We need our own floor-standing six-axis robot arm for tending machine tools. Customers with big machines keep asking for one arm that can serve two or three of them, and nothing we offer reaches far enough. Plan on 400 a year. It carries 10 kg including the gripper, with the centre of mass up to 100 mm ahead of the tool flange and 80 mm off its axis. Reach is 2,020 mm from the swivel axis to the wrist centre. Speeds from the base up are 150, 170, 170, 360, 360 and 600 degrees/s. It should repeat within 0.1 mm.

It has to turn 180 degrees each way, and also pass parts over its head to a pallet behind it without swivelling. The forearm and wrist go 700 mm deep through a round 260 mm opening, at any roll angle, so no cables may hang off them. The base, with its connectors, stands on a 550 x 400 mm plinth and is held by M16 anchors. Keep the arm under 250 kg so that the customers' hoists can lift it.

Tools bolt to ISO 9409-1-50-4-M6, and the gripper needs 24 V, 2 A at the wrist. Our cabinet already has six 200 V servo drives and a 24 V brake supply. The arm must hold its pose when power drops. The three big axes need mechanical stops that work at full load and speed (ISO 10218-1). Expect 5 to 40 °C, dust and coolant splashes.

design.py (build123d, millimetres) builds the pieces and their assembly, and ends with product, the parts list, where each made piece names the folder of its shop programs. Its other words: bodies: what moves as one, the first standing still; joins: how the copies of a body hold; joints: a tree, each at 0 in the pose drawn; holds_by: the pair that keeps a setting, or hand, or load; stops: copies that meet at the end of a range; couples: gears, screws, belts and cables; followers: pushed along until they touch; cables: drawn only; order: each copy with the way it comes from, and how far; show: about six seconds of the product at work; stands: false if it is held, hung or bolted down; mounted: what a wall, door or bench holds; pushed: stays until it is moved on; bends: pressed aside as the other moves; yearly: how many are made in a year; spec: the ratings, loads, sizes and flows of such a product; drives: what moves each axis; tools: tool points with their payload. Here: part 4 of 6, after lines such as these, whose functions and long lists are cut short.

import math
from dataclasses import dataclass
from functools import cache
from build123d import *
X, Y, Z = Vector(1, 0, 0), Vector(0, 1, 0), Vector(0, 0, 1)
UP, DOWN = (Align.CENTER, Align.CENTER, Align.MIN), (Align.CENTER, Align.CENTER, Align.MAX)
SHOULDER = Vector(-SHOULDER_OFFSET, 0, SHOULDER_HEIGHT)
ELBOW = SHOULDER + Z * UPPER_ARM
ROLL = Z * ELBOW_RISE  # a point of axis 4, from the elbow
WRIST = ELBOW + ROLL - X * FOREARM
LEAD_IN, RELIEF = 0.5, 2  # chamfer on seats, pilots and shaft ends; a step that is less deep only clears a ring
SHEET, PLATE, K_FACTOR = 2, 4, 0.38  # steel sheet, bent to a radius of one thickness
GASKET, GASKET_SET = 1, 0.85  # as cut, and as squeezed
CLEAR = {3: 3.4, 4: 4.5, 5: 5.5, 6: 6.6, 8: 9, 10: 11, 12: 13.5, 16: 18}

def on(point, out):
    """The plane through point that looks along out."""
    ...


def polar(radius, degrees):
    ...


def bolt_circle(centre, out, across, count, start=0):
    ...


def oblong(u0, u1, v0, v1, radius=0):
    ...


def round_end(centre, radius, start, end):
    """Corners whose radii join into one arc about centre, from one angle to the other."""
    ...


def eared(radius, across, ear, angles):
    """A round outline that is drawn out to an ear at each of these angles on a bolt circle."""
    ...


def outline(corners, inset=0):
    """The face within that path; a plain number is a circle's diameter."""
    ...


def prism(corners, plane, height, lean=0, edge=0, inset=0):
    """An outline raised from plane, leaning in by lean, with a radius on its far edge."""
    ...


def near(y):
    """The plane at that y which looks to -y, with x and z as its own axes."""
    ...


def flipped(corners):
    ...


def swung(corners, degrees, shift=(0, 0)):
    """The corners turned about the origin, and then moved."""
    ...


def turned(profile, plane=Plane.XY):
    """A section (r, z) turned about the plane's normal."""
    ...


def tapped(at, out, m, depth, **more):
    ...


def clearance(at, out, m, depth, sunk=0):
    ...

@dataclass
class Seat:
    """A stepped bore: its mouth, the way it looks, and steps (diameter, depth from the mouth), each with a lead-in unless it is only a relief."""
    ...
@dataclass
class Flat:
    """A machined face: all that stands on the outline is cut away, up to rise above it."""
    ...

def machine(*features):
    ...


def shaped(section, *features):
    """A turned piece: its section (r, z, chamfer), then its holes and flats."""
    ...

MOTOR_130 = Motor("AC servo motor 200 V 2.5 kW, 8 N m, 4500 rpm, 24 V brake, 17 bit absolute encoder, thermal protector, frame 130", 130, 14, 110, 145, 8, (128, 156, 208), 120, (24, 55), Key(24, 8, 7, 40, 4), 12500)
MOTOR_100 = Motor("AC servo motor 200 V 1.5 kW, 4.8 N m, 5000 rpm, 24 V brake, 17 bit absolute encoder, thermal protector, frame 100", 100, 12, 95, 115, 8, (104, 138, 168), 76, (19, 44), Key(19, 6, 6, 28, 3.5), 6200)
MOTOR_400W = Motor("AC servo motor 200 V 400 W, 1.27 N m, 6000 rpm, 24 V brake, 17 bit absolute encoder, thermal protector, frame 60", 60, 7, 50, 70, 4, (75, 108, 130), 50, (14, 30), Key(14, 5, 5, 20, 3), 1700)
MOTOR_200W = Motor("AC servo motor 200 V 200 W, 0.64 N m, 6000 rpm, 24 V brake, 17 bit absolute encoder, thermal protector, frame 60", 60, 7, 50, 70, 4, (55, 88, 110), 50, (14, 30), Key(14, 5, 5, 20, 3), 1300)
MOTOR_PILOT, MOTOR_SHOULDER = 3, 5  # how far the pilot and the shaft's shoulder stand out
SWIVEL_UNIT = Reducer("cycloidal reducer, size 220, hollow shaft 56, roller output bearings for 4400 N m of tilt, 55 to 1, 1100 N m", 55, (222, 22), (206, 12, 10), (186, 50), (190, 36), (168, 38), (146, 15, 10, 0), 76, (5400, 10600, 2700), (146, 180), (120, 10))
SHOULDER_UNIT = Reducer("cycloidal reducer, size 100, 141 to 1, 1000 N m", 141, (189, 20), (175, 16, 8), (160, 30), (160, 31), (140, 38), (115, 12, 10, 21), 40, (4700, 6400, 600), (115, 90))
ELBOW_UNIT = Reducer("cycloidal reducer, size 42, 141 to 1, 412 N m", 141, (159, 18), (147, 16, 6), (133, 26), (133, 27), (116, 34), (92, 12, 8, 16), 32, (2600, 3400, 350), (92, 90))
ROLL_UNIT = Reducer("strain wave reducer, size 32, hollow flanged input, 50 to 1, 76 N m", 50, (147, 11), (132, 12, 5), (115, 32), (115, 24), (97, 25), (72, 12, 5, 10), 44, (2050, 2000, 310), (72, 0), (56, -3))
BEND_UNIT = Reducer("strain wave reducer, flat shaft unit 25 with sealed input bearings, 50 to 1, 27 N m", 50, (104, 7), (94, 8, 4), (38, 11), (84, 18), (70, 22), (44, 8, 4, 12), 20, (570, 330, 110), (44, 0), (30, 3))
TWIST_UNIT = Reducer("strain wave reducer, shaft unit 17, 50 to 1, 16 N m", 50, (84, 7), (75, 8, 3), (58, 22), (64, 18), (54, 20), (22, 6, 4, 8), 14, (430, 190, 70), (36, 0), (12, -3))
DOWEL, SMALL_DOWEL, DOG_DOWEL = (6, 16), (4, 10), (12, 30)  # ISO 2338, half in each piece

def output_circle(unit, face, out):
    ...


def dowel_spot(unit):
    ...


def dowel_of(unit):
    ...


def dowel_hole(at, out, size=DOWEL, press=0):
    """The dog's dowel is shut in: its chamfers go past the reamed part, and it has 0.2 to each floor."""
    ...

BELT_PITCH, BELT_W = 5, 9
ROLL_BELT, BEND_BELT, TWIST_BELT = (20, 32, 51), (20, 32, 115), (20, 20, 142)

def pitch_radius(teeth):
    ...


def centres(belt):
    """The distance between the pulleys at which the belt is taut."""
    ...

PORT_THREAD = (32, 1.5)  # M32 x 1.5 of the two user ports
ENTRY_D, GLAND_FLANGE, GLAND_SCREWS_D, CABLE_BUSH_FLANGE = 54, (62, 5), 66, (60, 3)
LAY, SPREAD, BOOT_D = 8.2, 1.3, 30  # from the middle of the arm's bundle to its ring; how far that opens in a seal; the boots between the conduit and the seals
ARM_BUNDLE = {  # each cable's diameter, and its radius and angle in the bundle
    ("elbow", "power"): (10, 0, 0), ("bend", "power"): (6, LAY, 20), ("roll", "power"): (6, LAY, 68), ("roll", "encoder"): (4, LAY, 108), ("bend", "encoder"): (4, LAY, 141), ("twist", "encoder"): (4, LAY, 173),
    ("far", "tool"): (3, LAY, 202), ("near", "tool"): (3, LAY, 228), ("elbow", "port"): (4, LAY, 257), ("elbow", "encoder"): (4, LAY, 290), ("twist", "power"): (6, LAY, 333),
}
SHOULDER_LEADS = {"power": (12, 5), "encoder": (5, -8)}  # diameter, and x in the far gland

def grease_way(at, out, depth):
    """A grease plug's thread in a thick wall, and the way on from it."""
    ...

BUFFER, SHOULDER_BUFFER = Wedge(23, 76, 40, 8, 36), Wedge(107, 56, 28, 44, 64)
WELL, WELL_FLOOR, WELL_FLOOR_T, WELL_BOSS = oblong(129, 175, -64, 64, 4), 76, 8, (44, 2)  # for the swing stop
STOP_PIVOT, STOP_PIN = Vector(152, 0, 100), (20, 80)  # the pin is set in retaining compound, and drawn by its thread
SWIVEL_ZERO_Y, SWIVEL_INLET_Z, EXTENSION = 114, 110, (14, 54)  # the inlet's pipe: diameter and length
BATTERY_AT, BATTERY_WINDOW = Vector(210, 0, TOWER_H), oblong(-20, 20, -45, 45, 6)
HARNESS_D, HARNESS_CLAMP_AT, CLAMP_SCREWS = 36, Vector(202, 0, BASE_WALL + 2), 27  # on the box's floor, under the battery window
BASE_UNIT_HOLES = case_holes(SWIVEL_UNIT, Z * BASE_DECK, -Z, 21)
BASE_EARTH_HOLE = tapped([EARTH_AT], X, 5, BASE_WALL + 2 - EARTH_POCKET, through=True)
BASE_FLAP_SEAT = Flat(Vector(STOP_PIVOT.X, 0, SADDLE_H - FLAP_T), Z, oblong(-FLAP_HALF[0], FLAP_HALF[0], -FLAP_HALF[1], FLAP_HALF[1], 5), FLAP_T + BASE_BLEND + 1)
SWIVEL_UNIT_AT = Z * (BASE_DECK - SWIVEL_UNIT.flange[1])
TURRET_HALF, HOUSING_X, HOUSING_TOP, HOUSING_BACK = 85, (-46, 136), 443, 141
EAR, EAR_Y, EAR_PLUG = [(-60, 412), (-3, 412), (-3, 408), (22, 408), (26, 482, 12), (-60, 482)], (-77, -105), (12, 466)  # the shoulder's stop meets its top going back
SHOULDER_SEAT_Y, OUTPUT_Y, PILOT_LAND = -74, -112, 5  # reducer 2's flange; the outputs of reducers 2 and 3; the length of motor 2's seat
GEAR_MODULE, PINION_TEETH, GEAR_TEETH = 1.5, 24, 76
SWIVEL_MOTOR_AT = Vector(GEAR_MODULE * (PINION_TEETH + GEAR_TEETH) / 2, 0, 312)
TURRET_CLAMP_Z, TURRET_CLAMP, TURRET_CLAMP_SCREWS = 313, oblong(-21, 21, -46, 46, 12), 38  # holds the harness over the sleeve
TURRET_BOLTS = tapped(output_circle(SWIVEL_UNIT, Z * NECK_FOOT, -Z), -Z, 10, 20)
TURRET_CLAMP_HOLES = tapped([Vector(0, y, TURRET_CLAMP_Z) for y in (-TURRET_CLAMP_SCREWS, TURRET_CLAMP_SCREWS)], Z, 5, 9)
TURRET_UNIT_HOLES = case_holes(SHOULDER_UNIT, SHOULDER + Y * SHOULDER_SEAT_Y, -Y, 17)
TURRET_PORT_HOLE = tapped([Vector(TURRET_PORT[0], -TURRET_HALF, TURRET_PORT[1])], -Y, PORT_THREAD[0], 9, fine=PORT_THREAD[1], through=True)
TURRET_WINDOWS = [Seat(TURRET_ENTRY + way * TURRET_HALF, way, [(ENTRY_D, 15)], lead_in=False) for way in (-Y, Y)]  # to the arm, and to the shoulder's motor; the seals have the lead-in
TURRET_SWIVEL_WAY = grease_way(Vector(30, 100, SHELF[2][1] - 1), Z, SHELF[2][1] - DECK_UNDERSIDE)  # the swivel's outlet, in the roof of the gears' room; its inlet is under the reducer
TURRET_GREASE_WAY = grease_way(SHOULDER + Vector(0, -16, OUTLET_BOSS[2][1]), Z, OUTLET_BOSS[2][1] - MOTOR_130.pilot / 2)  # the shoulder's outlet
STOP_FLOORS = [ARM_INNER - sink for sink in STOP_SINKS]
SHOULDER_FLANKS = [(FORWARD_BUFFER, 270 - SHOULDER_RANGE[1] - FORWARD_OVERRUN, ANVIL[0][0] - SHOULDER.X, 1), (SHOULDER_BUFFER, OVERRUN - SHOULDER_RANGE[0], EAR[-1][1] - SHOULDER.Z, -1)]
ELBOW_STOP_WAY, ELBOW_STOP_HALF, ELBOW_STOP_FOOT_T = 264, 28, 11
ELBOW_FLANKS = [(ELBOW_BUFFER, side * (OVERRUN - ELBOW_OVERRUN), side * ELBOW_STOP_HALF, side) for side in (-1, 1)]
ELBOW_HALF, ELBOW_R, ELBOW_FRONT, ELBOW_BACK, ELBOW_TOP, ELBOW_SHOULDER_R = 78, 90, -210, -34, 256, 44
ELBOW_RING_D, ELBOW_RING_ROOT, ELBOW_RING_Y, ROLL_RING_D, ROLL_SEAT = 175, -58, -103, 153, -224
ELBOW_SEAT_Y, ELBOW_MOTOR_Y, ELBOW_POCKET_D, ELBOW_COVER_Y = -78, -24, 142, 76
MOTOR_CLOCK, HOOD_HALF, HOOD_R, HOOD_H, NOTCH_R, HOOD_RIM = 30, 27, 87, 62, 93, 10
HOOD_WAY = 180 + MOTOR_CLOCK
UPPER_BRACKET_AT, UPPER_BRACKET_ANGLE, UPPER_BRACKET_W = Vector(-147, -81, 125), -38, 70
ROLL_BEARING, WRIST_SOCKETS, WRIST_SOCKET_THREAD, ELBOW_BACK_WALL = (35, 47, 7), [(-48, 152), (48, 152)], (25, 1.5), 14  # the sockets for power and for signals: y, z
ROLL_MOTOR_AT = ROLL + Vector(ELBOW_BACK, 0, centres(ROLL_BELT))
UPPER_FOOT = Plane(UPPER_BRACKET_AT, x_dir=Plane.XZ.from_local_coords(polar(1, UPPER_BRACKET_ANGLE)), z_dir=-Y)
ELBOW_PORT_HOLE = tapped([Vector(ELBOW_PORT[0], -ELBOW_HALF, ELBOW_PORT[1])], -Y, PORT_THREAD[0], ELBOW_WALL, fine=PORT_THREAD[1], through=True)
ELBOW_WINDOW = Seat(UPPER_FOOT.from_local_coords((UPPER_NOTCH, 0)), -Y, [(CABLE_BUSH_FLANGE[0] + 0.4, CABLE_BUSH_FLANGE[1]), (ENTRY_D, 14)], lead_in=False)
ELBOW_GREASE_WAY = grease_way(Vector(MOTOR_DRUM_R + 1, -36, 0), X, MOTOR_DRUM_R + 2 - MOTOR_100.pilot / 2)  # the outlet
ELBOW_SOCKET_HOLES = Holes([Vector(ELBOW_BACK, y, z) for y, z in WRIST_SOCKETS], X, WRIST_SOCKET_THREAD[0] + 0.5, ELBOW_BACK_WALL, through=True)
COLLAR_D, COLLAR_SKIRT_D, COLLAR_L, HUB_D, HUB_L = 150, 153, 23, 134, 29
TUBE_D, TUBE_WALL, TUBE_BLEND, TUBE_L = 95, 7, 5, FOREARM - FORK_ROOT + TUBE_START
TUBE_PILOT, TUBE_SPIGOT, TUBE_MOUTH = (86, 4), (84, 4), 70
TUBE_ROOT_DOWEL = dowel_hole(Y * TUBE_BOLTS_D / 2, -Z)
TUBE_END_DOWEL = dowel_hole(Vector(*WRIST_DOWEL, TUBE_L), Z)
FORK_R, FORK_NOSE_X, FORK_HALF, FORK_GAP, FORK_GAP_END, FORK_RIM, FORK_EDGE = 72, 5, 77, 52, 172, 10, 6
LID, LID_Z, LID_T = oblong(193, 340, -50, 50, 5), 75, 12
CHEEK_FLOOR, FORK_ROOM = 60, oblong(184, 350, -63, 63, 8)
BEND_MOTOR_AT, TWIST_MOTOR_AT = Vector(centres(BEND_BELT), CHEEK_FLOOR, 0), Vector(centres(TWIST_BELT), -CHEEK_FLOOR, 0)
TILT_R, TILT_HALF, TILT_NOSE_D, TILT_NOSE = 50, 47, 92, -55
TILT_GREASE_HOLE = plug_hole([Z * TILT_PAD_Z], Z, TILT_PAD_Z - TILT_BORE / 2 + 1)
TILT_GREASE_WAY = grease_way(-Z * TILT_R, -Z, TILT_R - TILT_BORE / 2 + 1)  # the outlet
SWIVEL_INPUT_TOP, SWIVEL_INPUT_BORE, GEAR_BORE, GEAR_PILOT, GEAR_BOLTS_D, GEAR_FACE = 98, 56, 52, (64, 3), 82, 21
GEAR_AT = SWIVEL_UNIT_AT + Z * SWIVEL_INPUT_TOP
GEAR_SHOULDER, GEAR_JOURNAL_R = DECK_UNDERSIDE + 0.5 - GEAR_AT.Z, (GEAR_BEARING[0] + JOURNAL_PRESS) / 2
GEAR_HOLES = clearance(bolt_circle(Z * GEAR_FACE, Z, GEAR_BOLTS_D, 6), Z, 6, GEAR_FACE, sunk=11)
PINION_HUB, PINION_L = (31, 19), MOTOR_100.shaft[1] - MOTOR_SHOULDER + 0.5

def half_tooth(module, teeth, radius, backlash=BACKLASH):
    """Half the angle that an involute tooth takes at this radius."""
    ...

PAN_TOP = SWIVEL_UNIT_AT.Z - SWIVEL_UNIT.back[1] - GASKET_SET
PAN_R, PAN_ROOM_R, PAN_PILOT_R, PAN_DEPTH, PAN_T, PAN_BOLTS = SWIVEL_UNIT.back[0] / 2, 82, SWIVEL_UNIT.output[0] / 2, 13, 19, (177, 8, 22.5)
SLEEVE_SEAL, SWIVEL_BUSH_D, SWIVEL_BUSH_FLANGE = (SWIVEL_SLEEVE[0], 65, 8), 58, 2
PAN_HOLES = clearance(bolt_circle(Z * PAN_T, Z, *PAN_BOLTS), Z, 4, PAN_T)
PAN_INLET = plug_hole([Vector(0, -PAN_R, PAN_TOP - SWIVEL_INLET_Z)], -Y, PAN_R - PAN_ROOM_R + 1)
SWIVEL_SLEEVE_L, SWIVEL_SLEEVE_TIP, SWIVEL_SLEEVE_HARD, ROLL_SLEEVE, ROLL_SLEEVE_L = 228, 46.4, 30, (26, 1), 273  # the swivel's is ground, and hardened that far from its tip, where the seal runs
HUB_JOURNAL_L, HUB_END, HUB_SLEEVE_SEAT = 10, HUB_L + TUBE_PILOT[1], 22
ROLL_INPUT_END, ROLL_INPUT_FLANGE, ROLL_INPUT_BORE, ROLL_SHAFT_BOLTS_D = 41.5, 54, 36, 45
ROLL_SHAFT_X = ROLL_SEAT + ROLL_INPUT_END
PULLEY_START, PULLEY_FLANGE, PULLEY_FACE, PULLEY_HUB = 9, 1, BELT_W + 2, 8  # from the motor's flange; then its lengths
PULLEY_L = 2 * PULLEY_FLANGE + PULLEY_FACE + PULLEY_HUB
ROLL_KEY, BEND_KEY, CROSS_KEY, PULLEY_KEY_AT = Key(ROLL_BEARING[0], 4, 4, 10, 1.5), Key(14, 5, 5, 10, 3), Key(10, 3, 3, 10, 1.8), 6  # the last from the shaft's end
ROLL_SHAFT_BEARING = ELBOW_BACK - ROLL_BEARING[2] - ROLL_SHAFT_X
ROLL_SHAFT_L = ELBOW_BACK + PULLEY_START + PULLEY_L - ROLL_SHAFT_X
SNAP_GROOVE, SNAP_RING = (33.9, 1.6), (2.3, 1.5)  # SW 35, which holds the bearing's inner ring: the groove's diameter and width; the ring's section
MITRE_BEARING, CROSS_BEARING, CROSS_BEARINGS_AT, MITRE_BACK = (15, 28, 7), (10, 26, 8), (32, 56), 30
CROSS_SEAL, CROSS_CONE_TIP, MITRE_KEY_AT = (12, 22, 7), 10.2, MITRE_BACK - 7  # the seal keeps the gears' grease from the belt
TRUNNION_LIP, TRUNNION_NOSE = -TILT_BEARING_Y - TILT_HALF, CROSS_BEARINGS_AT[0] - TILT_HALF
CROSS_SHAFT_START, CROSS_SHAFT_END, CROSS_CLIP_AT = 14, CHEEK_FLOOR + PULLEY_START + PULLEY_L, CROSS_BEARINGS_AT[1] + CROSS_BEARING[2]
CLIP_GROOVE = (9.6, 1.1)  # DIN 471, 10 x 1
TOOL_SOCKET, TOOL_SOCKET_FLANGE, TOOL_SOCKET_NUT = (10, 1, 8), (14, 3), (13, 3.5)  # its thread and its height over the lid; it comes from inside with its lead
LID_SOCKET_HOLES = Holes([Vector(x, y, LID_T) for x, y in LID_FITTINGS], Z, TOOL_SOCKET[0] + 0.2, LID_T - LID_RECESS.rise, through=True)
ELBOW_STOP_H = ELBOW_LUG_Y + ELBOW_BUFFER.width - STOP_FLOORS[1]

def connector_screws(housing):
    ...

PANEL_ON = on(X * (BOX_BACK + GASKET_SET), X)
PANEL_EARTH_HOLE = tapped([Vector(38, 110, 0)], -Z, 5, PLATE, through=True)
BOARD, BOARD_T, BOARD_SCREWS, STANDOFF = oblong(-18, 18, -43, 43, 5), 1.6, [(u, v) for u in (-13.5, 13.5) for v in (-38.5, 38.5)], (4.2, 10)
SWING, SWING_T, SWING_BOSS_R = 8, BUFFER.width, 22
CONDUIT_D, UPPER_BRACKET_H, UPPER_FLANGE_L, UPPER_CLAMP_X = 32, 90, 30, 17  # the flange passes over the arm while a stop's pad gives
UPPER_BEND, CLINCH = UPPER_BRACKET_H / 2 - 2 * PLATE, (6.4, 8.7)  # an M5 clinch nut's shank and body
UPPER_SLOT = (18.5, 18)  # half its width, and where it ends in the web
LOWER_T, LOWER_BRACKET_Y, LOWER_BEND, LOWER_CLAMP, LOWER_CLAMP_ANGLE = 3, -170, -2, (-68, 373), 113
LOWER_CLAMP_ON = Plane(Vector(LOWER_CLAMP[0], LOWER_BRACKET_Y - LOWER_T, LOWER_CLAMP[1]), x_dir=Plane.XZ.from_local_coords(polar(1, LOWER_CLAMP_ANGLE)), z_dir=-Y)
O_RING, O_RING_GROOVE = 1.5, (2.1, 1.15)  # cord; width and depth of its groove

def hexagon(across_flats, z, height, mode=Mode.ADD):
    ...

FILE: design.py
def raceway(size, gap):
    """Where a bearing's rings meet. All but the cross shaft's float in their seats, so their balls hold their outer rings."""
    bore, outside, width = size
    r = bore / 2 + 0.16 * (outside - bore) + gap
    balls = [(r, width / 2 - 2), (r + 2, width / 2), (r, width / 2 + 2)] if size not in (MITRE_BEARING, CROSS_BEARING) else []
    return [(r, 0), *balls, (r, width)]


@cache
def make_inner_ring(size):
    return turned([(size[0] / 2, 0), *raceway(size, 0), (size[0] / 2, size[2])])


@cache
def make_outer_ring(size):
    return shaped([(size[1] / 2, 0, 0.3), (size[1] / 2, size[2], 0.3), *raceway(size, 0.05)[::-1]])


@cache
def make_lip_seal(size):
    """The air side lies on z = 0."""
    r, room, width = size[0] / 2, (size[1] - size[0]) / 2, size[2]
    case = [(0.93, 0), (1, 0.1), (1, 0.9), (0.93, 1), (0.76, 1), (0.72, 0.28)]
    lip = [(0.3, 0.28), (0.25, 0.42), (0.36, 0.8), (0.3, 0.95), (0.23, 0.95), (0, 0.72), (0.205, 0.28), (0.22, 0)]
    return turned([(r + a * room, b * width) for a, b in case] + [(r + a * width, b * width) for a, b in lip])


def make_circlip():
    with BuildPart() as clip:
        with BuildSketch():
            with Locations((0, 0.36)):
                Circle(6.24)
            with Locations((-2.7, -5), (2.7, -5)):
                Rectangle(3, 5.2)
            Circle(CLIP_GROOVE[0] / 2, mode=Mode.SUBTRACT)
            Rectangle(2.4, 10, align=(Align.CENTER, Align.MAX), mode=Mode.SUBTRACT)
            with Locations((-2.7, -6), (2.7, -6)):
                Circle(0.75, mode=Mode.SUBTRACT)
        extrude(amount=1)
    return clip.part


def make_snap_ring():
    with BuildPart() as ring:
        with BuildSketch():
            Circle(SNAP_GROOVE[0] / 2 + SNAP_RING[0])
            Circle(SNAP_GROOVE[0] / 2, mode=Mode.SUBTRACT)
            Rectangle(3, SNAP_GROOVE[0], align=(Align.CENTER, Align.MAX), mode=Mode.SUBTRACT)
        extrude(amount=SNAP_RING[1])
    return ring.part


def male(d, pitch, start, end):
    return {"male": True, "d": d, "pitch": pitch, "from": tuple(start), "to": tuple(end)}


BUNDLE_D, GROMMET = 21, (TUBE_MOUTH + 1, 8)
SEAL_SPIGOT, SEAL_COLLAR, GLAND_CLOCK, BUSH_CLOCK = (ENTRY_D - 0.2, 8), (36, 8), 180, -45  # diameters and lengths; how the arm's bundle lies in the turret's gland and in the elbow's bush


def entry_seal(flange, base, thickness, holes, boot=True):
    """The flange lies on z = base. The spigot is plain and lies below it, and the collar grips the end of a boot."""
    with BuildPart() as seal:
        add(prism(flange, Plane.XY.offset(base), thickness))
        add(shaped([(0, base - SEAL_SPIGOT[1]), (SEAL_SPIGOT[0] / 2, base - SEAL_SPIGOT[1], 1), (SEAL_SPIGOT[0] / 2, base), (SEAL_COLLAR[0] / 2, base), (SEAL_COLLAR[0] / 2, base + thickness + SEAL_COLLAR[1], 1), (0, base + thickness + SEAL_COLLAR[1])]))
        if boot:
            machine(Seat(Z * (base + thickness + SEAL_COLLAR[1]), Z, [(BOOT_D, SEAL_COLLAR[1])]))
        for x, y, d in holes:
            with Locations((x, y)):
                Cylinder(d / 2, ENTRY_D, mode=Mode.SUBTRACT)
    return seal.part


def bundle_holes(clock):
    return [(*polar(SPREAD * radius, degrees + clock), d) for d, radius, degrees in ARM_BUNDLE.values()]


def gland(holes, boot):
    across, thickness = GLAND_FLANGE
    with BuildPart() as seal:
        add(entry_seal(eared(across / 2, GLAND_SCREWS_D, 6, (0, 180)), 0, thickness, holes, boot))
        machine(clearance(bolt_circle(Z * thickness, Z, GLAND_SCREWS_D, 2), Z, 4, thickness))
    return seal.part


def make_gland():
    return gland([(x, 0, d) for d, x in SHOULDER_LEADS.values()], False)


def make_harness_gland():
    return gland(bundle_holes(GLAND_CLOCK), True)


def make_cable_bush():
    """A square round the collar lies between the bracket's toes, and keeps the bush from turning."""
    (across, thickness), half = CABLE_BUSH_FLANGE, UPPER_SLOT[0] - 0.1
    with BuildPart() as bush:
        add(prism(swung(oblong(-half, half, -half, half, 2), UPPER_BRACKET_ANGLE - BUSH_CLOCK), Plane.XY, PLATE))
        Cylinder(BOOT_D / 2, PLATE, align=UP, mode=Mode.SUBTRACT)
        add(entry_seal(across, -thickness, thickness, flipped(bundle_holes(0))))
    return bush.part


EXTENSION_THREAD, EXTENSION_HEAD = 8, (17, 9)


def make_grease_extension():
    d, length = EXTENSION
    with BuildPart() as pipe:
        add(shaped([(0, -EXTENSION_THREAD), (5, -EXTENSION_THREAD, LEAD_IN), (5, 0), (d / 2, 0, LEAD_IN), (d / 2, length), (0, length)]))
        hexagon(EXTENSION_HEAD[0], length - EXTENSION_HEAD[1], EXTENSION_HEAD[1])
        machine(*grease_way(Z * length, Z, length + EXTENSION_THREAD))
    return pipe.part


TURRET_CLAMP_T, TURRET_CLAMP_H = 3, 8


def make_turret_clamp():
    with BuildPart() as clamp:
        add(prism(TURRET_CLAMP, Plane.XY, TURRET_CLAMP_T))
        Cylinder(HARNESS_D / 2 + 2.5, TURRET_CLAMP_H, align=UP)
        machine(Seat(Z * TURRET_CLAMP_H, Z, [(HARNESS_D, TURRET_CLAMP_H)]), clearance([Vector(p.X, p.Y, TURRET_CLAMP_T) for p in TURRET_CLAMP_HOLES.at], Z, 5, TURRET_CLAMP_T))
    return clamp.part


COUPLING, WRIST_PLUG_END = (23, 1, 6, 14), 32  # its thread and where that begins and ends
SOCKET_FLANGE, SOCKET_NUT = (29, 3), (30, 4)  # the flange lies inside the wall; the nut's flats and height


@cache
def make_wrist_socket():
    r, back = WRIST_SOCKET_THREAD[0] / 2, -ELBOW_BACK_WALL - SOCKET_FLANGE[1]
    return shaped([(0, back), (SOCKET_FLANGE[0] / 2, back, LEAD_IN), (SOCKET_FLANGE[0] / 2, -ELBOW_BACK_WALL), (r, -ELBOW_BACK_WALL), (r, COUPLING[2] - 0.3, 0.7), (COUPLING[0] / 2, COUPLING[2] - 0.3), (COUPLING[0] / 2, COUPLING[3], LEAD_IN), (0, COUPLING[3])])


@cache
def make_lock_nut(thread, flats, height):
    with BuildPart() as nut:
        hexagon(flats, 0, height)
        Cylinder(thread / 2, height, align=UP, mode=Mode.SUBTRACT)
    return nut.part


@cache
def make_wrist_plug():
    d, _, start, end = COUPLING
    return shaped([(0, end), (d / 2, end), (d / 2, start), (13, start), (13, end + 4, 1), (11, end + 4), (11, WRIST_PLUG_END, 1), (0, WRIST_PLUG_END)])


@cache
def make_clinch_nut():
    return turned([(2.5, -0.9), (CLINCH[0] / 2, -0.9), (CLINCH[0] / 2, 0), (CLINCH[1] / 2, 0), (CLINCH[1] / 2, 2), (2.5, 2)])


PORT_FLANGE, PORT_NUT, PORT_L, PORT_CAP = (60, 12), 50, 25, (33, 1.5, 10)  # the cap's thread and length


@cache
def make_port():
    with BuildPart() as port:
        add(shaped([(0, -9), (PORT_THREAD[0] / 2, -9, 1), (PORT_THREAD[0] / 2, 0), (PORT_FLANGE[0] / 2, 0), (PORT_FLANGE[0] / 2, PORT_FLANGE[1], 1.5), (PORT_NUT / 2 - 1, PORT_FLANGE[1]), (PORT_NUT / 2 - 1, PORT_L, 1), (0, PORT_L)]))
        with BuildSketch(Plane.XY.offset(PORT_FLANGE[1])):
            RegularPolygon(PORT_NUT / 2, 8, major_radius=False, rotation=22.5)
        extrude(amount=PORT_L - PORT_FLANGE[1] - 2)
        add(prism(PORT_CAP[0], on(Z * PORT_L, -Z), PORT_CAP[2] + 2), mode=Mode.SUBTRACT)
    return port.part


@cache
def make_port_cap():
    return shaped([(0, -PORT_CAP[2]), (PORT_CAP[0] / 2, -PORT_CAP[2], 1), (PORT_CAP[0] / 2, 1, 0.8), (0, 1)])


@cache
def make_tool_socket():
    (d, _, top), (flange, thickness), wall = TOOL_SOCKET, TOOL_SOCKET_FLANGE, LID_SOCKET_HOLES.depth
    return shaped([(0, -wall - thickness), (flange / 2, -wall - thickness, 0.3), (flange / 2, -wall), (d / 2, -wall), (d / 2, top, LEAD_IN), (3, top), (3, top / 2), (0, top / 2)])


CLAMP_W, CLAMP_T, CLAMP_EAR, CLAMP_BEAD = 24, 1.5, 13.5, (12, 1)  # the conduit's has blocks for ears, and a bead round its strap


def strap(r, thickness, foot):
    """Across a saddle clamp that stands on v = 0 over a round of that radius."""
    return outline([(r + thickness, foot), *round_end((0, r), r + thickness, 0, 180), (-r - thickness, foot)])


@cache
def make_saddle_clamp(across, ear, bead=None):
    """It stands on z = 0, and the conduit runs along x."""
    r = across / 2
    with BuildPart() as clamp:
        add(prism(oblong(-CLAMP_W / 2, CLAMP_W / 2, -UPPER_BRACKET_W / 2, UPPER_BRACKET_W / 2, 4), Plane.XY, ear))
        extrude(Plane.YZ * strap(r, CLAMP_T, 0), CLAMP_W / 2, both=True)
        if bead:
            extrude(Plane.YZ * strap(r, CLAMP_T + bead[1], 0), bead[0] / 2, both=True)
        extrude(Plane.YZ * strap(r, 0, -1), CLAMP_W, both=True, mode=Mode.SUBTRACT)
        machine(clearance([Vector(0, v, ear) for v in (-CLAMP_SCREWS, CLAMP_SCREWS)], Z, 5, ear))
    return clamp.part


CONNECTOR_BACK = 16


def make_bulkhead(size):
    """A housing with its insert, on the panel at z = 0."""
    half = size[0] / 2
    with BuildPart() as housing:
        add(prism(oblong(-21.5, 21.5, -half - 5, half + 5, 4), Plane.XY, PLATE))
        add(prism(oblong(-21.5, 21.5, 5 - half, half - 5, 5), Plane.XY, 29))
        add(prism(oblong(-18.5, 18.5, 8 - half, half - 8, 3), on(Z * 29, -Z), 12), mode=Mode.SUBTRACT)
        add(prism(oblong(-17, 17, 16.5 - half, half - 16.5, 2), Plane.XY.offset(-CONNECTOR_BACK), CONNECTOR_BACK + 26))
        machine(clearance([Vector(u, v, PLATE) for u, v in connector_screws(size)], Z, 4, PLATE))
    return housing.part


LUG_T, LUG_L, LUG_BARREL, LOCK_WASHER = 0.8, 20, 3, (5.1, 9.2, 1.2)  # DIN 127 B


@cache
def make_earth_lug():
    with BuildPart() as lug:
        add(prism(oblong(0, LUG_L, -2.5, 2.5), Plane.XY, LUG_T))
        Cylinder(5, LUG_T, align=UP)
        add(prism(5.6, on(Vector(LUG_L, 0, LUG_BARREL), -X), 8))
        Cylinder(2.65, 4, mode=Mode.SUBTRACT)
    return lug.part


# ---------------------------------------------------------------- servo motors

# Each plug: its M x 1 thread, nut diameter and length, body and outlet. No power plug fits an encoder's socket.
SHOULDER_PLUG, POWER_PLUG, SMALL_POWER_PLUG, SMALL_PLUG = (27, 32, 8, 28, 38), (23, 28, 8, 26, 34), (15, 18, 6, 10, 16), (12, 15, 6, 9, 14)

POWER_SOCKETS = {130: (SHOULDER_PLUG, 65, 0, -14), 100: (POWER_PLUG, 47.5, 0, 18), 60: (SMALL_POWER_PLUG, 27.5, 7, -7)}  # for each frame: the plug, x and y of its nut, and y of the encoder's
ENCODER_SHAFT = 8


def sockets(motor):
    """The plugs for power with brake and for the encoder, and where their nuts stand."""
    (frame, brake, encoder), (plug, x, y, beside) = motor.lengths, POWER_SOCKETS[motor.frame]
    return (plug, Vector(x, y, -(frame + brake) / 2)), (SMALL_PLUG, Vector(motor.frame / 2 - 2.5, beside, -(brake + encoder) / 2))


def socket(plug, at):
    add(prism(plug[0], on(at + X * plug[2], -X), plug[2] + 0.35 * at.X))


def air_gap(motor):
    """The stator's outer and inner radius, and its two ends."""
    return 0.43 * motor.frame, 0.26 * motor.frame, 10 - motor.lengths[0], -motor.flange - 6


def journal(motor):
    return motor.shaft[0] / 2 + 3


@cache
def make_motor_frame(motor):
    half, (outer, _, low, high) = motor.frame / 2, air_gap(motor)
    with BuildPart() as frame:
        add(prism(oblong(-half, half, -half, half, motor.frame / 15), on(Vector(), -Z), motor.flange))
        with BuildSketch():
            RegularPolygon(half - 0.5, 8, major_radius=False, rotation=22.5)
            fillet(vertices(), motor.frame / 10)
        extrude(amount=-motor.lengths[0])
        add(shaped([(0, 0), (motor.pilot / 2, 0), (motor.pilot / 2, MOTOR_PILOT, LEAD_IN), (0, MOTOR_PILOT)]))
        add(turned([(0, 10), (journal(motor), 10), (journal(motor), high), (outer, high), (outer, low), (journal(motor), low), (journal(motor), low - 10), (0, low - 10)]), mode=Mode.SUBTRACT)
        if motor.frame > 60:
            add(turned(oblong(motor.pilot / 2, motor.pilot / 2 + O_RING_GROOVE[0], -O_RING_GROOVE[1], 0)), mode=Mode.SUBTRACT)
        machine(clearance(bolt_circle(Vector(), Z, motor.circle, 4, 45), Z, motor.screw, motor.flange))
    return frame.part


@cache
def make_stator(motor):
    outer, inner, low, high = air_gap(motor)
    turns = motor.frame / 10  # the winding's heads
    return turned([(inner, low + turns), (inner + 2, low + turns), (inner + 2, low + 1, 2), (outer - 3, low + 1, 2), (outer - 3, low + turns), (outer, low + turns), (outer, high - turns), (outer - 3, high - turns), (outer - 3, high - 1, 2), (inner + 2, high - 1, 2), (inner + 2, high - turns), (inner, high - turns)])


def key_middle(motor):
    return motor.shaft[1] - 2 - motor.key.length / 2


def shaft_thread(motor):
    return tapped([Z * motor.shaft[1]], Z, {24: 8, 19: 6, 14: 5}[motor.shaft[0]], motor.shaft[0] - 2 if motor.frame > 60 else 8)


@cache
def make_rotor(motor):
    (_, inner, low, high), turns, (frame, brake, encoder) = air_gap(motor), motor.frame / 10, motor.lengths
    r, neck, disc = motor.shaft[0] / 2, journal(motor) - 0.03, 0.3 * motor.frame
    with BuildPart() as rotor:
        add(shaped([(0, motor.shaft[1]), (r, motor.shaft[1], LEAD_IN), (r, MOTOR_SHOULDER), (neck, MOTOR_SHOULDER), (neck, high - 0.1), (neck + 2, high - 0.1), (neck + 2, high - turns), (inner - 0.5, high - turns), (inner - 0.5, low + turns), (neck + 2, low + turns), (neck + 2, low + 0.1), (neck, low + 0.1),
                    (neck, -frame - 4), (disc, -frame - 4), (disc, -frame - 8), (ENCODER_SHAFT / 2, -frame - 8), (ENCODER_SHAFT / 2, -brake - 8), (0, -brake - 8)]))
        machine(shaft_thread(motor), motor.key.seat(key_middle(motor)))
    return rotor.part


@cache
def make_brake(motor):
    frame, brake, _ = motor.lengths
    with BuildPart() as body:
        add(turned([(0.3 * motor.frame + 1, -frame), (motor.frame / 2 - 3, -frame), (motor.frame / 2 - 3, -brake, 2), (ENCODER_SHAFT / 2 + 1, -brake), (ENCODER_SHAFT / 2 + 1, -frame - 8.2), (0.3 * motor.frame + 1, -frame - 8.2)]))
        socket(*sockets(motor)[0])
    return body.part


@cache
def make_encoder(motor):
    _, brake, encoder = motor.lengths
    with BuildPart() as body:
        add(turned([(ENCODER_SHAFT / 2 + 0.2, -brake), (motor.encoder_d / 2, -brake), (motor.encoder_d / 2, -encoder, motor.encoder_d / 8), (0, -encoder), (0, -brake - 9), (ENCODER_SHAFT / 2 + 0.2, -brake - 9)]))
        socket(*sockets(motor)[1])
    return body.part


@cache
def make_plug(plug):
    """A keyed angle plug: its nut stands on z = 0, and the cable leaves along +x."""
    thread, nut, length, body, outlet = plug
    with BuildPart() as part:
        add(turned([(thread / 2, 0), (nut / 2, 0), (nut / 2, length), (body / 2, length + 1), (body / 2, length + body, 2), (0, length + body), (0, length + 0.5), (thread / 2, length + 0.5)]))
        add(prism(body - 2, on(Z * (length + body / 2 + 0.5), X), outlet))
    return part.part


# ---------------------------------------------------------------- reducers

UNIT_GAP, CARRIER_RECESS = 0.04, 5


def keyed_input(unit, motor, distance, top):
    """An input gear that goes on the motor's shaft, drawn tight by one bolt."""
    start, end, bolt = MOTOR_SHOULDER - distance, motor.shaft[1] + 0.5 - distance, CLEAR[shaft_thread(motor).d] / 2
    return [(bolt, top), (bolt, end), (motor.shaft[0] / 2, end), (motor.shaft[0] / 2, start, LEAD_IN), (unit.shaft / 2, start)]


# Each input's section, from its inner end round to where it enters the case.
SHOULDER_INPUT_TOP, ELBOW_INPUT_TOP, BEND_STUB, TWIST_STUB = 20, 16, 14, 10
BEND_FLANGE_Y = CHEEK_FLOOR + BEND_UNIT.flange[1]
BEND_STUB_END, BEND_STUB_ROOT = BEND_FLANGE_Y - CROSS_SHAFT_END, -BEND_UNIT.back[1] - 1
INPUTS = {
    SWIVEL_UNIT: [(SWIVEL_UNIT.shaft / 2, SWIVEL_INPUT_TOP - 10), (48, SWIVEL_INPUT_TOP - 10), (48, SWIVEL_INPUT_TOP), (GEAR_PILOT[0] / 2, SWIVEL_INPUT_TOP, LEAD_IN), (GEAR_PILOT[0] / 2, SWIVEL_INPUT_TOP - GEAR_PILOT[1]),
                  (SWIVEL_INPUT_BORE / 2, SWIVEL_INPUT_TOP - GEAR_PILOT[1]), (SWIVEL_INPUT_BORE / 2, 6 - SWIVEL_UNIT.back[1]), (SWIVEL_UNIT.shaft / 2, 6 - SWIVEL_UNIT.back[1])],
    SHOULDER_UNIT: [(SHOULDER_UNIT.shaft / 2, SHOULDER_INPUT_TOP), *keyed_input(SHOULDER_UNIT, MOTOR_130, -SHOULDER_SEAT_Y, SHOULDER_INPUT_TOP)],
    ELBOW_UNIT: [(ELBOW_UNIT.shaft / 2, ELBOW_INPUT_TOP), *keyed_input(ELBOW_UNIT, MOTOR_100, ELBOW_MOTOR_Y - ELBOW_SEAT_Y, ELBOW_INPUT_TOP)],
    ROLL_UNIT: [(22, 21), (ROLL_INPUT_BORE / 2, 21), (ROLL_INPUT_BORE / 2, -ROLL_INPUT_END, LEAD_IN), (ROLL_INPUT_FLANGE / 2, -ROLL_INPUT_END), (ROLL_INPUT_FLANGE / 2, -32.5), (22, -32.5)],
    BEND_UNIT: [(10, 15), (0, 15), (0, BEND_STUB_END), (BEND_STUB / 2, BEND_STUB_END, LEAD_IN), (BEND_STUB / 2, BEND_STUB_ROOT), (10, BEND_STUB_ROOT)],
    TWIST_UNIT: [(7, 6), (0, 6), (0, TILT_NOSE + CROSS_SHAFT_START), (TWIST_STUB / 2, TILT_NOSE + CROSS_SHAFT_START, LEAD_IN), (TWIST_STUB / 2, TILT_NOSE + MITRE_BACK), (7, TILT_NOSE + MITRE_BACK)],
}
INPUT_THREADS = {SWIVEL_UNIT: tapped(bolt_circle(Z * SWIVEL_INPUT_TOP, Z, GEAR_BOLTS_D, 6), Z, 6, 10, through=True), ROLL_UNIT: tapped(bolt_circle(-Z * ROLL_INPUT_END, -Z, ROLL_SHAFT_BOLTS_D, 6), -Z, 4, 9, through=True)}
INPUT_KEYS = {BEND_UNIT: (BEND_KEY, BEND_STUB_END + PULLEY_KEY_AT), TWIST_UNIT: (CROSS_KEY, TILT_NOSE + MITRE_KEY_AT)}  # the key, and z of its middle
PAN_THREADS = tapped(bolt_circle(-Z * SWIVEL_UNIT.back[1], -Z, *PAN_BOLTS), -Z, 4, 12)
INPUT_MOTORS = {SHOULDER_UNIT: MOTOR_130, ELBOW_UNIT: MOTOR_100}


def unit_floor(unit):
    """Where the output ends inside the case; the swivel's lies open to the grease pan."""
    return CARRIER_RECESS - unit.back[1] if unit.back[0] > unit.output[0] else 4


def race(unit, gap):
    """The output's side, with the race of its bearing."""
    r, z = unit.output[0] / 2 + gap, unit.front[1] - 6
    return [(r, unit_floor(unit) - gap), (r, z - 3), (r + 3, z), (r, z + 3)]


def cam(unit, gap):
    """The input's eccentric, which the output encloses."""
    r, z = unit.shaft / 2 + gap, unit_floor(unit) + 3
    return [(r, z - gap), (r + 4, z - gap), (r + 4, z + 5 + gap), (r, z + 5 + gap)]


def output_holes(unit):
    at, (_, _, m, depth) = output_circle(unit, Z * unit.output[1], Z), unit.output_bolts
    return tapped(at, Z, m, depth) if depth else clearance(at, Z, m, unit.output[1] - unit_floor(unit))


@cache
def make_case(unit):
    (flange, thick), (back, depth), (front, height) = unit.flange, unit.back, unit.front
    side, (wide, deep) = race(unit, UNIT_GAP), O_RING_GROOVE
    mouth = side[0][0] if unit is SWIVEL_UNIT else unit.shaft / 2 + UNIT_GAP
    with BuildPart() as case:
        add(shaped([(mouth, -depth), (back / 2, -depth, LEAD_IN), (back / 2, 0), (flange / 2, 0), (flange / 2, thick), (front / 2, thick), (front / 2, height, LEAD_IN), (side[0][0], height), *side[:0:-1], *([] if unit is SWIVEL_UNIT else [side[0], (mouth, side[0][1])])]))
        if unit is SWIVEL_UNIT:
            add(turned(oblong(front / 2, front / 2 + wide, thick - deep, thick)), mode=Mode.SUBTRACT)
            machine(PAN_THREADS)
        elif unit in (SHOULDER_UNIT, ELBOW_UNIT, ROLL_UNIT):
            add(turned(oblong(back / 2, back / 2 + wide, 0, deep)), mode=Mode.SUBTRACT)
        machine(clearance(bolt_circle(Z * thick, Z, *unit.bolts[:2]), Z, unit.bolts[2], thick))
    return case.part


@cache
def make_output(unit):
    (across, top), (pilot, rise), bore = unit.output, unit.pilot or (0, 0), unit.shaft / 2 + UNIT_GAP
    face = [(pilot / 2, top), (pilot / 2, top + rise, LEAD_IN) if rise > 0 else (pilot / 2, top + rise)] if pilot else []
    inner_end = INPUTS[unit][0][1] + 1
    middle = [(0, top + rise), (0, inner_end), (bore, inner_end)] if unit in INPUT_KEYS else [(bore, top + rise)]
    with BuildPart() as output:
        add(shaped([(bore, unit_floor(unit)), *race(unit, 0), (across / 2, top, LEAD_IN), *face, *middle, *cam(unit, UNIT_GAP)[::-1]]))
        machine(output_holes(unit), dowel_hole(dowel_spot(unit), Z, dowel_of(unit)))
    return output.part


@cache
def make_input(unit):
    with BuildPart() as shaft:
        add(shaped([*INPUTS[unit], *cam(unit, 0)]))
        if unit in INPUT_THREADS:
            machine(INPUT_THREADS[unit])
        if unit in INPUT_KEYS:
            key, middle = INPUT_KEYS[unit]
            machine(key.seat(middle))
        if unit in INPUT_MOTORS:
            machine(INPUT_MOTORS[unit].key.way(INPUTS[unit][-1][1], INPUTS[unit][2][1]))
    return shaft.part


# ---------------------------------------------------------------- belts, pulleys and mitre gears

BELT_LAND, BELT_BACK, BELT_TOOTH = 0.57, 1.17, [(-1.5, 0), (-0.75, 1.9), (0.75, 1.9), (1.5, 0)]  # HTD 5M
PULLEY_GROOVE, SET_SCREW = [(0.3, -1.63), (0.3, 1.63), (-2.16, 1.52, 1.48), (-2.16, -1.52, 1.48)], (4, 4)
MOTOR_PULLEY, ROLL_PULLEY, BEND_PULLEY, TWIST_PULLEY = (20, 28, MOTOR_200W.key), (32, 48, ROLL_KEY), (32, 42, BEND_KEY), (20, 23, CROSS_KEY)  # teeth, hub and key
BEND_PULLEY_RECESS = Flat(Vector(), Z, BEND_UNIT.back[0] + 1, BEND_UNIT.flange[1] - PULLEY_START - BEND_STUB_ROOT)  # it puts the belt over the input's bearings


def on_belt(belt, s, out=0):
    """The point that lies s along the pitch line, clockwise from the motor's pulley at the origin, and out from it."""
    r1, r2, distance = pitch_radius(belt[0]), pitch_radius(belt[1]), centres(belt)
    slant = math.asin((r1 - r2) / distance)
    run, wrap = distance * math.cos(slant), r2 * (math.pi - 2 * slant)
    if s < run + wrap:
        centre, r, turn, ahead = distance, r2, math.pi / 2 - slant - max(s - run, 0) / r2, min(s - run, 0)
    else:
        centre, r, turn, ahead = 0, r1, slant - math.pi / 2 - max(s - 2 * run - wrap, 0) / r1, min(s - 2 * run - wrap, 0)
    return Vector(centre + (r + out) * math.cos(turn) + ahead * math.sin(turn), (r + out) * math.sin(turn) - ahead * math.cos(turn))


def meshed(belt, driven):
    """How far a pulley is turned for its grooves to take the belt's teeth."""
    teeth = [on_belt(belt, k * BELT_PITCH) - X * centres(belt) * driven for k in range(belt[2])]
    tooth = (max if driven else min)(teeth, key=lambda p: p.X)
    return math.degrees(math.atan2(tooth.Y, tooth.X))


@cache
def make_belt(belt):
    inside = [on_belt(belt, (k * BELT_PITCH + u) % (belt[2] * BELT_PITCH), -BELT_LAND - depth) for k in range(belt[2]) for u, depth in BELT_TOOTH]
    r1, r2 = (pitch_radius(teeth) + BELT_BACK for teeth in belt[:2])
    leave = 90 - math.degrees(math.asin((r1 - r2) / centres(belt)))
    with BuildPart() as loop:
        with BuildSketch(Plane.XY.offset(-BELT_W / 2)):
            add(outline(round_end((0, 0), r1, leave, 360 - leave) + round_end((centres(belt), 0), r2, -leave, leave)))
            Polygon(*inside[::-1], align=None, mode=Mode.SUBTRACT)
        extrude(amount=BELT_W, dir=Z)
    return loop.part


def set_screw_hole(hub, key, z):
    return tapped([Vector(hub / 2, 0, z)], X, SET_SCREW[0], hub / 2 - key.top + 1, through=True)


def pulley_hole(pulley):
    return set_screw_hole(*pulley[1:], PULLEY_L - PULLEY_HUB / 2)


@cache
def make_pulley(pulley):
    """Only the motor's has an outer flange, so the belt slides on with that pulley."""
    teeth, hub, key = pulley
    bore, tips, top = key.shaft / 2, pitch_radius(teeth) - BELT_LAND, PULLEY_FLANGE + PULLEY_FACE
    outer = [(tips + 2.6, top), (tips + 2.6, top + PULLEY_FLANGE), (hub / 2, top + PULLEY_FLANGE)] if pulley is MOTOR_PULLEY else [(hub / 2, top)]
    with BuildPart() as wheel:
        add(shaped([(bore, 0, LEAD_IN), (tips + 2.6, 0), (tips + 2.6, PULLEY_FLANGE), (tips, PULLEY_FLANGE), (tips, top), *outer, (hub / 2, PULLEY_L), (bore, PULLEY_L)]))
        machine(pulley_hole(pulley), key.way(0, PULLEY_L), *[BEND_PULLEY_RECESS] * (pulley is BEND_PULLEY))
        with BuildSketch(Plane.XY.offset(PULLEY_FLANGE)):
            with PolarLocations(tips, teeth):
                add(outline(PULLEY_GROOVE))
        extrude(amount=PULLEY_FACE, dir=Z, mode=Mode.SUBTRACT)
    return wheel.part


MITRE_TEETH, MITRE_HUB, MITRE_TOE, MITRE_SCREW_Z = 20, 25, 0.7, MITRE_BACK - 6
MITRE_HOLE = set_screw_hole(MITRE_HUB, CROSS_KEY, MITRE_SCREW_Z)


@cache
def make_mitre_gear():
    """The cone's apex is the origin; a gap lies on +x."""
    slope = math.sqrt(0.5)
    teeth = MITRE_TEETH / slope  # as seen on the back cone
    pitch, apex = GEAR_MODULE * teeth / 2, GEAR_MODULE * MITRE_TEETH
    back = Plane(Z * apex, x_dir=X - Z, z_dir=X + Z)
    tip, root = pitch + GEAR_MODULE, pitch - 1.25 * GEAR_MODULE
    flank = [polar(r, 180 / teeth - half_tooth(GEAR_MODULE, teeth, r, 0.1)) for r in (root, pitch - 1, pitch - 0.3, pitch + 0.5, tip + 0.2)]
    gap = [back.from_local_coords(p) for p in flank + flipped(flank)[::-1]]
    heel, foot = (tip * slope, apex - tip * slope), (MITRE_HUB / 2, apex - MITRE_HUB / 2)
    with BuildPart() as cutter:
        loft([Face(Wire.make_polygon([p * size for p in gap])) for size in (MITRE_TOE - 0.1, 1.03)], ruled=True)
    with BuildPart() as gear:
        add(shaped([(TWIST_STUB / 2, foot[1] * MITRE_TOE), *[(r * MITRE_TOE, z * MITRE_TOE) for r, z in (foot, heel)], heel, foot, (MITRE_HUB / 2, MITRE_BACK), (TWIST_STUB / 2, MITRE_BACK, LEAD_IN)], MITRE_HOLE, CROSS_KEY.way(0, MITRE_BACK)))
        with PolarLocations(0, MITRE_TEETH):
            add(cutter.part, mode=Mode.SUBTRACT)
    return gear.part


# ---------------------------------------------------------------- where everything stands


def frame(origin, x, z):
    return Location(Plane(origin, x_dir=x, z_dir=z))


def up(distance):
    return Pos(0, 0, distance)


def turn(degrees):
    return Rot(0, 0, degrees)


OVER = Rot(180, 0, 0)
FLOOR, ARM, HOUSING, FORK = Pos(0, 0, 0), Pos(SHOULDER), Pos(ELBOW), Pos(WRIST)
SWIVEL_DRIVE, SHOULDER_DRIVE, ELBOW_DRIVE = Pos(SWIVEL_UNIT_AT), frame(SHOULDER + Y * SHOULDER_SEAT_Y, X, -Y), frame(ELBOW + Y * ELBOW_SEAT_Y, X, -Y)
ROLL_DRIVE, BEND_DRIVE, TWIST_DRIVE = frame(ELBOW + ROLL + X * ROLL_SEAT, -Y, -X), frame(WRIST + Y * BEND_FLANGE_Y, X, -Y), frame(WRIST + X * TILT_NOSE, -Y, -X)

# Each belt's frame lies on its motor's flange, with x toward the driven pulley.
BELTS = {"roll": ROLL_BELT, "bend": BEND_BELT, "twist": TWIST_BELT}
BELT_AT = {"roll": frame(ELBOW + ROLL_MOTOR_AT, -Z, X), "bend": frame(WRIST + BEND_MOTOR_AT, -X, Y), "twist": frame(WRIST + TWIST_MOTOR_AT, -X, -Y)}
DRIVEN_AT = {axis: BELT_AT[axis] * Pos(centres(belt), 0, 0) * turn(meshed(belt, True)) for axis, belt in BELTS.items()}
BELT_PLANE = up(PULLEY_START + PULLEY_FLANGE + PULLEY_FACE / 2)

MOTORS = {"swivel": MOTOR_100, "shoulder": MOTOR_130, "elbow": MOTOR_100, "roll": MOTOR_400W, "bend": MOTOR_200W, "twist": MOTOR_200W}
MOTOR_AT = {"swivel": frame(SWIVEL_MOTOR_AT, -X, -Z), "shoulder": frame(SHOULDER, X, -Y), "elbow": frame(ELBOW + Y * ELBOW_MOTOR_Y, on(Vector(), Y).from_local_coords(polar(1, HOOD_WAY)), -Y),
            "roll": frame(ELBOW + ROLL_MOTOR_AT, Y, X), "bend": frame(WRIST + BEND_MOTOR_AT, -Z, Y), "twist": frame(WRIST + TWIST_MOTOR_AT, Z, -Y)}
ROTOR_AT = {"swivel": MOTOR_AT["swivel"] * turn(180 / PINION_TEETH), "shoulder": MOTOR_AT["shoulder"], "elbow": MOTOR_AT["elbow"] * turn(180 + MOTOR_CLOCK),
            **{axis: BELT_AT[axis] * turn(meshed(belt, False) + 180) for axis, belt in BELTS.items()}}
OUTLETS = {"swivel": Z, "shoulder": -Y, "elbow": Z, "roll": -Y, "bend": Z, "twist": Z}  # the way each motor's cables leave, in its own frame
PLUG_AT = {(axis, lead): MOTOR_AT[axis] * frame(at, OUTLETS[axis], X) for axis, motor in MOTORS.items() for lead, (_, at) in zip(("power", "encoder"), sockets(motor))}
PLUGS = {plug: [(axis, lead) for axis, motor in MOTORS.items() for lead, (kind, _) in zip(("power", "encoder"), sockets(motor)) if kind is plug] for plug in (SHOULDER_PLUG, POWER_PLUG, SMALL_POWER_PLUG, SMALL_PLUG)}


def axes_of(motor):
    return [axis for axis in MOTORS if MOTORS[axis] is motor]


def fixed(motor):
    return [MOTOR_AT[axis] for axis in axes_of(motor)]


def turning(motor):
    return [ROTOR_AT[axis] for axis in axes_of(motor)]


CENTRE_GEAR, PINION = Pos(GEAR_AT), ROTOR_AT["swivel"] * up(MOTOR_SHOULDER)
COLLAR, HUB = ROLL_DRIVE * up(ROLL_UNIT.flange[1]), ROLL_DRIVE * up(ROLL_UNIT.output[1])
TUBE, ROLL_SHAFT = HUB * up(HUB_L), DRIVEN_AT["roll"] * up(ROLL_SHAFT_X - ELBOW_BACK)
TRUNNION, CROSS_SHAFT = frame(WRIST - Y * TILT_HALF, X, -Y), DRIVEN_AT["twist"] * up(-CHEEK_FLOOR)
TWIST_INPUT = TWIST_DRIVE * turn(180 / MITRE_TEETH - meshed(TWIST_BELT, True))
MITRES = [CROSS_SHAFT, TWIST_INPUT * up(TILT_NOSE)]
BEND_INPUT = DRIVEN_AT["bend"] * up(BEND_UNIT.flange[1]) * OVER
KEYS = {"Roll key": [ROLL_SHAFT * ROLL_KEY.at(ROLL_SHAFT_L - PULLEY_KEY_AT)], "Bend key": [BEND_INPUT * BEND_KEY.at(INPUT_KEYS[BEND_UNIT][1])],
        "Cross key": [CROSS_SHAFT * CROSS_KEY.at(CROSS_SHAFT_END - PULLEY_KEY_AT), *[place * CROSS_KEY.at(MITRE_KEY_AT) for place in MITRES]]}
PAN, ROLL_SLEEVE_AT = Location(on(Z * PAN_TOP, -Z)), HUB * up(HUB_SLEEVE_SEAT - ROLL_SLEEVE_L)
UNDER_SEAL, EXTENSION_AT = PAN * up(PAN_DEPTH + SLEEVE_SEAL[2]), PAN * PAN_INLET.heads()[0]
SWING_AT, FLAPS = frame(STOP_PIVOT - X * SWING_T / 2, Y, X), [Pos(BASE_FLAP_SEAT.at) * turn(degrees) for degrees in (0, 180)]
SHOULDER_STOP_AT, ELBOW_STOP_AT = ARM * Location(on(Y * STOP_FLOORS[0], Y)), HOUSING * frame(Y * STOP_FLOORS[1], near(0).from_local_coords(polar(1, ELBOW_STOP_WAY)), Y)
NOSE_RING, TOOL_FLANGE = TWIST_DRIVE * up(TWIST_UNIT.flange[1]), TWIST_DRIVE * up(TWIST_UNIT.output[1])
TURRET_SEAT, REAR_SEAT, MOTOR_SEAT, BATTERY_SEAT = up(HOUSING_TOP), Location(on(ELBOW + X * ELBOW_BACK, X)), Location(on(ELBOW + Y * ELBOW_COVER_Y, Y)), Pos(BATTERY_AT)
TURRET_LID, REAR_COVER, MOTOR_LID, BATTERY_LID = (seat * up(GASKET_SET) for seat in (TURRET_SEAT, REAR_SEAT, MOTOR_SEAT, BATTERY_SEAT))
CHEEKS = [Location(on(WRIST + way * FORK_HALF, way)) for way in (Y, -Y)]
LID_SEATS = [Location(on(WRIST + way * LID_Z, way)) for way in (Z, -Z)]
SIDE_COVERS, LIDS = ([seat * up(GASKET_SET) for seat in seats] for seats in (CHEEKS, LID_SEATS))
PANEL_AT, BOARD_AT = Location(PANEL_ON), BATTERY_LID * Location(on(Z * (PLATE - STANDOFF[1]), -Z))
EARTH_LUGS = [PANEL_AT * PANEL_EARTH_HOLE.heads()[0] * turn(90), BASE_EARTH_HOLE.heads()[0] * turn(180)]
CLAMPS = [Location(LOWER_CLAMP_ON), HOUSING * Location(UPPER_FOOT) * Pos(UPPER_CLAMP_X, 0, UPPER_BRACKET_H)]
PORTS = [TURRET_PORT_HOLE.heads()[0], HOUSING * ELBOW_PORT_HOLE.heads()[0]]
GLANDS, CABLE_BUSH = [Location(on(window.at, window.out)) for window in TURRET_WINDOWS], HOUSING * Location(on(ELBOW_WINDOW.at, -Y)) * turn(BUSH_CLOCK)
CLINCH_NUTS = [place * Pos(0, v, -thickness) * OVER for place, thickness in zip(CLAMPS, (LOWER_T, PLATE)) for v in (-CLAMP_SCREWS, CLAMP_SCREWS)]
BUFFERS = [SWING_AT * up(SWING_T / 2) * Rot(0, over, 0) * turn(SWING) * frame((WELL[2][1], BUFFER.start, 0), Y, X) for over in (0, 180)]
SHOULDER_BUFFERS = [ARM * Location(near(EAR_Y[1] + pad.width / 2)) * turn(way) * frame((pad.start, offset, 0), X, Y * side) for pad, way, offset, side in SHOULDER_FLANKS]
ELBOW_BUFFERS = [ELBOW_STOP_AT * up(ELBOW_STOP_H - pad.width / 2) * turn(way) * frame((pad.start, offset, 0), X, Y * side) for pad, way, offset, side in ELBOW_FLANKS]
GREASE_PLUGS = [EXTENSION_AT * up(EXTENSION[1]), *[way[0].heads(-1)[0] for way in (TURRET_SWIVEL_WAY, TURRET_GREASE_WAY)], HOUSING * ELBOW_GREASE_WAY[0].heads(-1)[0], FORK * TILT_GREASE_HOLE.heads()[0], FORK * TILT_GREASE_WAY[0].heads(-1)[0]]
SOCKETS_AT, GROMMET_AT = [HOUSING * head for head in ELBOW_SOCKET_HOLES.heads()], TUBE_L - 20
CROSS_BEARINGS = [CROSS_SHAFT * up(z) for z in CROSS_BEARINGS_AT]
GEAR_BEARING_AT, ROLL_BEARING_AT, TILT_BEARING_AT = CENTRE_GEAR * up(GEAR_SHOULDER), ROLL_SHAFT * up(ROLL_SHAFT_BEARING), TRUNNION * up(TRUNNION_LIP)
SQUEEZED = O_RING_GROOVE[1] / 2

DOWELS = [place * Pos(spot) * up(-DOWEL[1] / 2) for place, spot in ((SWIVEL_DRIVE, dowel_spot(SWIVEL_UNIT)), (SHOULDER_DRIVE, dowel_spot(SHOULDER_UNIT)), (ELBOW_DRIVE, dowel_spot(ELBOW_UNIT)), (ROLL_DRIVE, dowel_spot(ROLL_UNIT)), (TUBE, TUBE_ROOT_DOWEL.at[0]), (TUBE, TUBE_END_DOWEL.at[0]))]
DIAMOND_PIN_AT, SMALL_DOWEL_AT = [place * Pos(dowel_spot(unit)) * up(-SMALL_DOWEL[1] / 2) for place, unit in ((BEND_DRIVE, BEND_UNIT), (TWIST_DRIVE, TWIST_UNIT))]


def heads(holes, *places, grip=0):
    return [place * head for place in places for head in holes.heads(grip)]


def motor_bolts(*axes):
    return [MOTOR_AT[axis] * Location(on(p, -Z)) for axis in axes for p in bolt_circle(-Z * MOTORS[axis].flange, -Z, MOTORS[axis].circle, 4, 45)]


def set_screws(hole, key, *places):
    return heads(hole, *places, grip=key.top + SET_SCREW[1] - hole.at[0].X)


CAP, BUTTON, GREY, BLACK_STEEL, PLATED = "ISO4762", "ISO7380", "light grey paint", "blackened steel", "zinc steel"
# Cap screws are of class 12.9. All screws go in with thread locker, which also seals those whose holes pass through a wall.
SCREWS = {  # standard, thread, length, finish, and where the heads bear
    "Swivel case bolt": (CAP, 10, 40, BLACK_STEEL, heads(BASE_UNIT_HOLES, FLOOR, grip=SWIVEL_UNIT.flange[1])),
    "Swivel carrier bolt": (CAP, 10, 100, BLACK_STEEL, heads(TURRET_BOLTS, FLOOR, grip=SWIVEL_UNIT.output[1] - unit_floor(SWIVEL_UNIT))),
    "Pan screw": (CAP, 4, 30, BLACK_STEEL, heads(PAN_HOLES, PAN)),
    "Gear screw": (CAP, 6, 20, BLACK_STEEL, heads(GEAR_HOLES, CENTRE_GEAR)),
    "Pinion screw": (CAP, 6, 16, BLACK_STEEL, [PINION * up(PINION_L + 3)]),
    "Main motor bolt": (CAP, 8, 25, BLACK_STEEL, motor_bolts("swivel", "elbow")),
    "Shoulder motor bolt": (CAP, 8, 30, BLACK_STEEL, motor_bolts("shoulder")),
    "Small motor screw": (CAP, 4, 12, BLACK_STEEL, motor_bolts(*BELTS)),
    "Shoulder case bolt": (CAP, 8, 35, BLACK_STEEL, heads(TURRET_UNIT_HOLES, FLOOR, grip=SHOULDER_UNIT.flange[1])),
    "Shoulder draw bolt": (CAP, 8, 55, BLACK_STEEL, [SHOULDER_DRIVE * up(SHOULDER_INPUT_TOP)]),
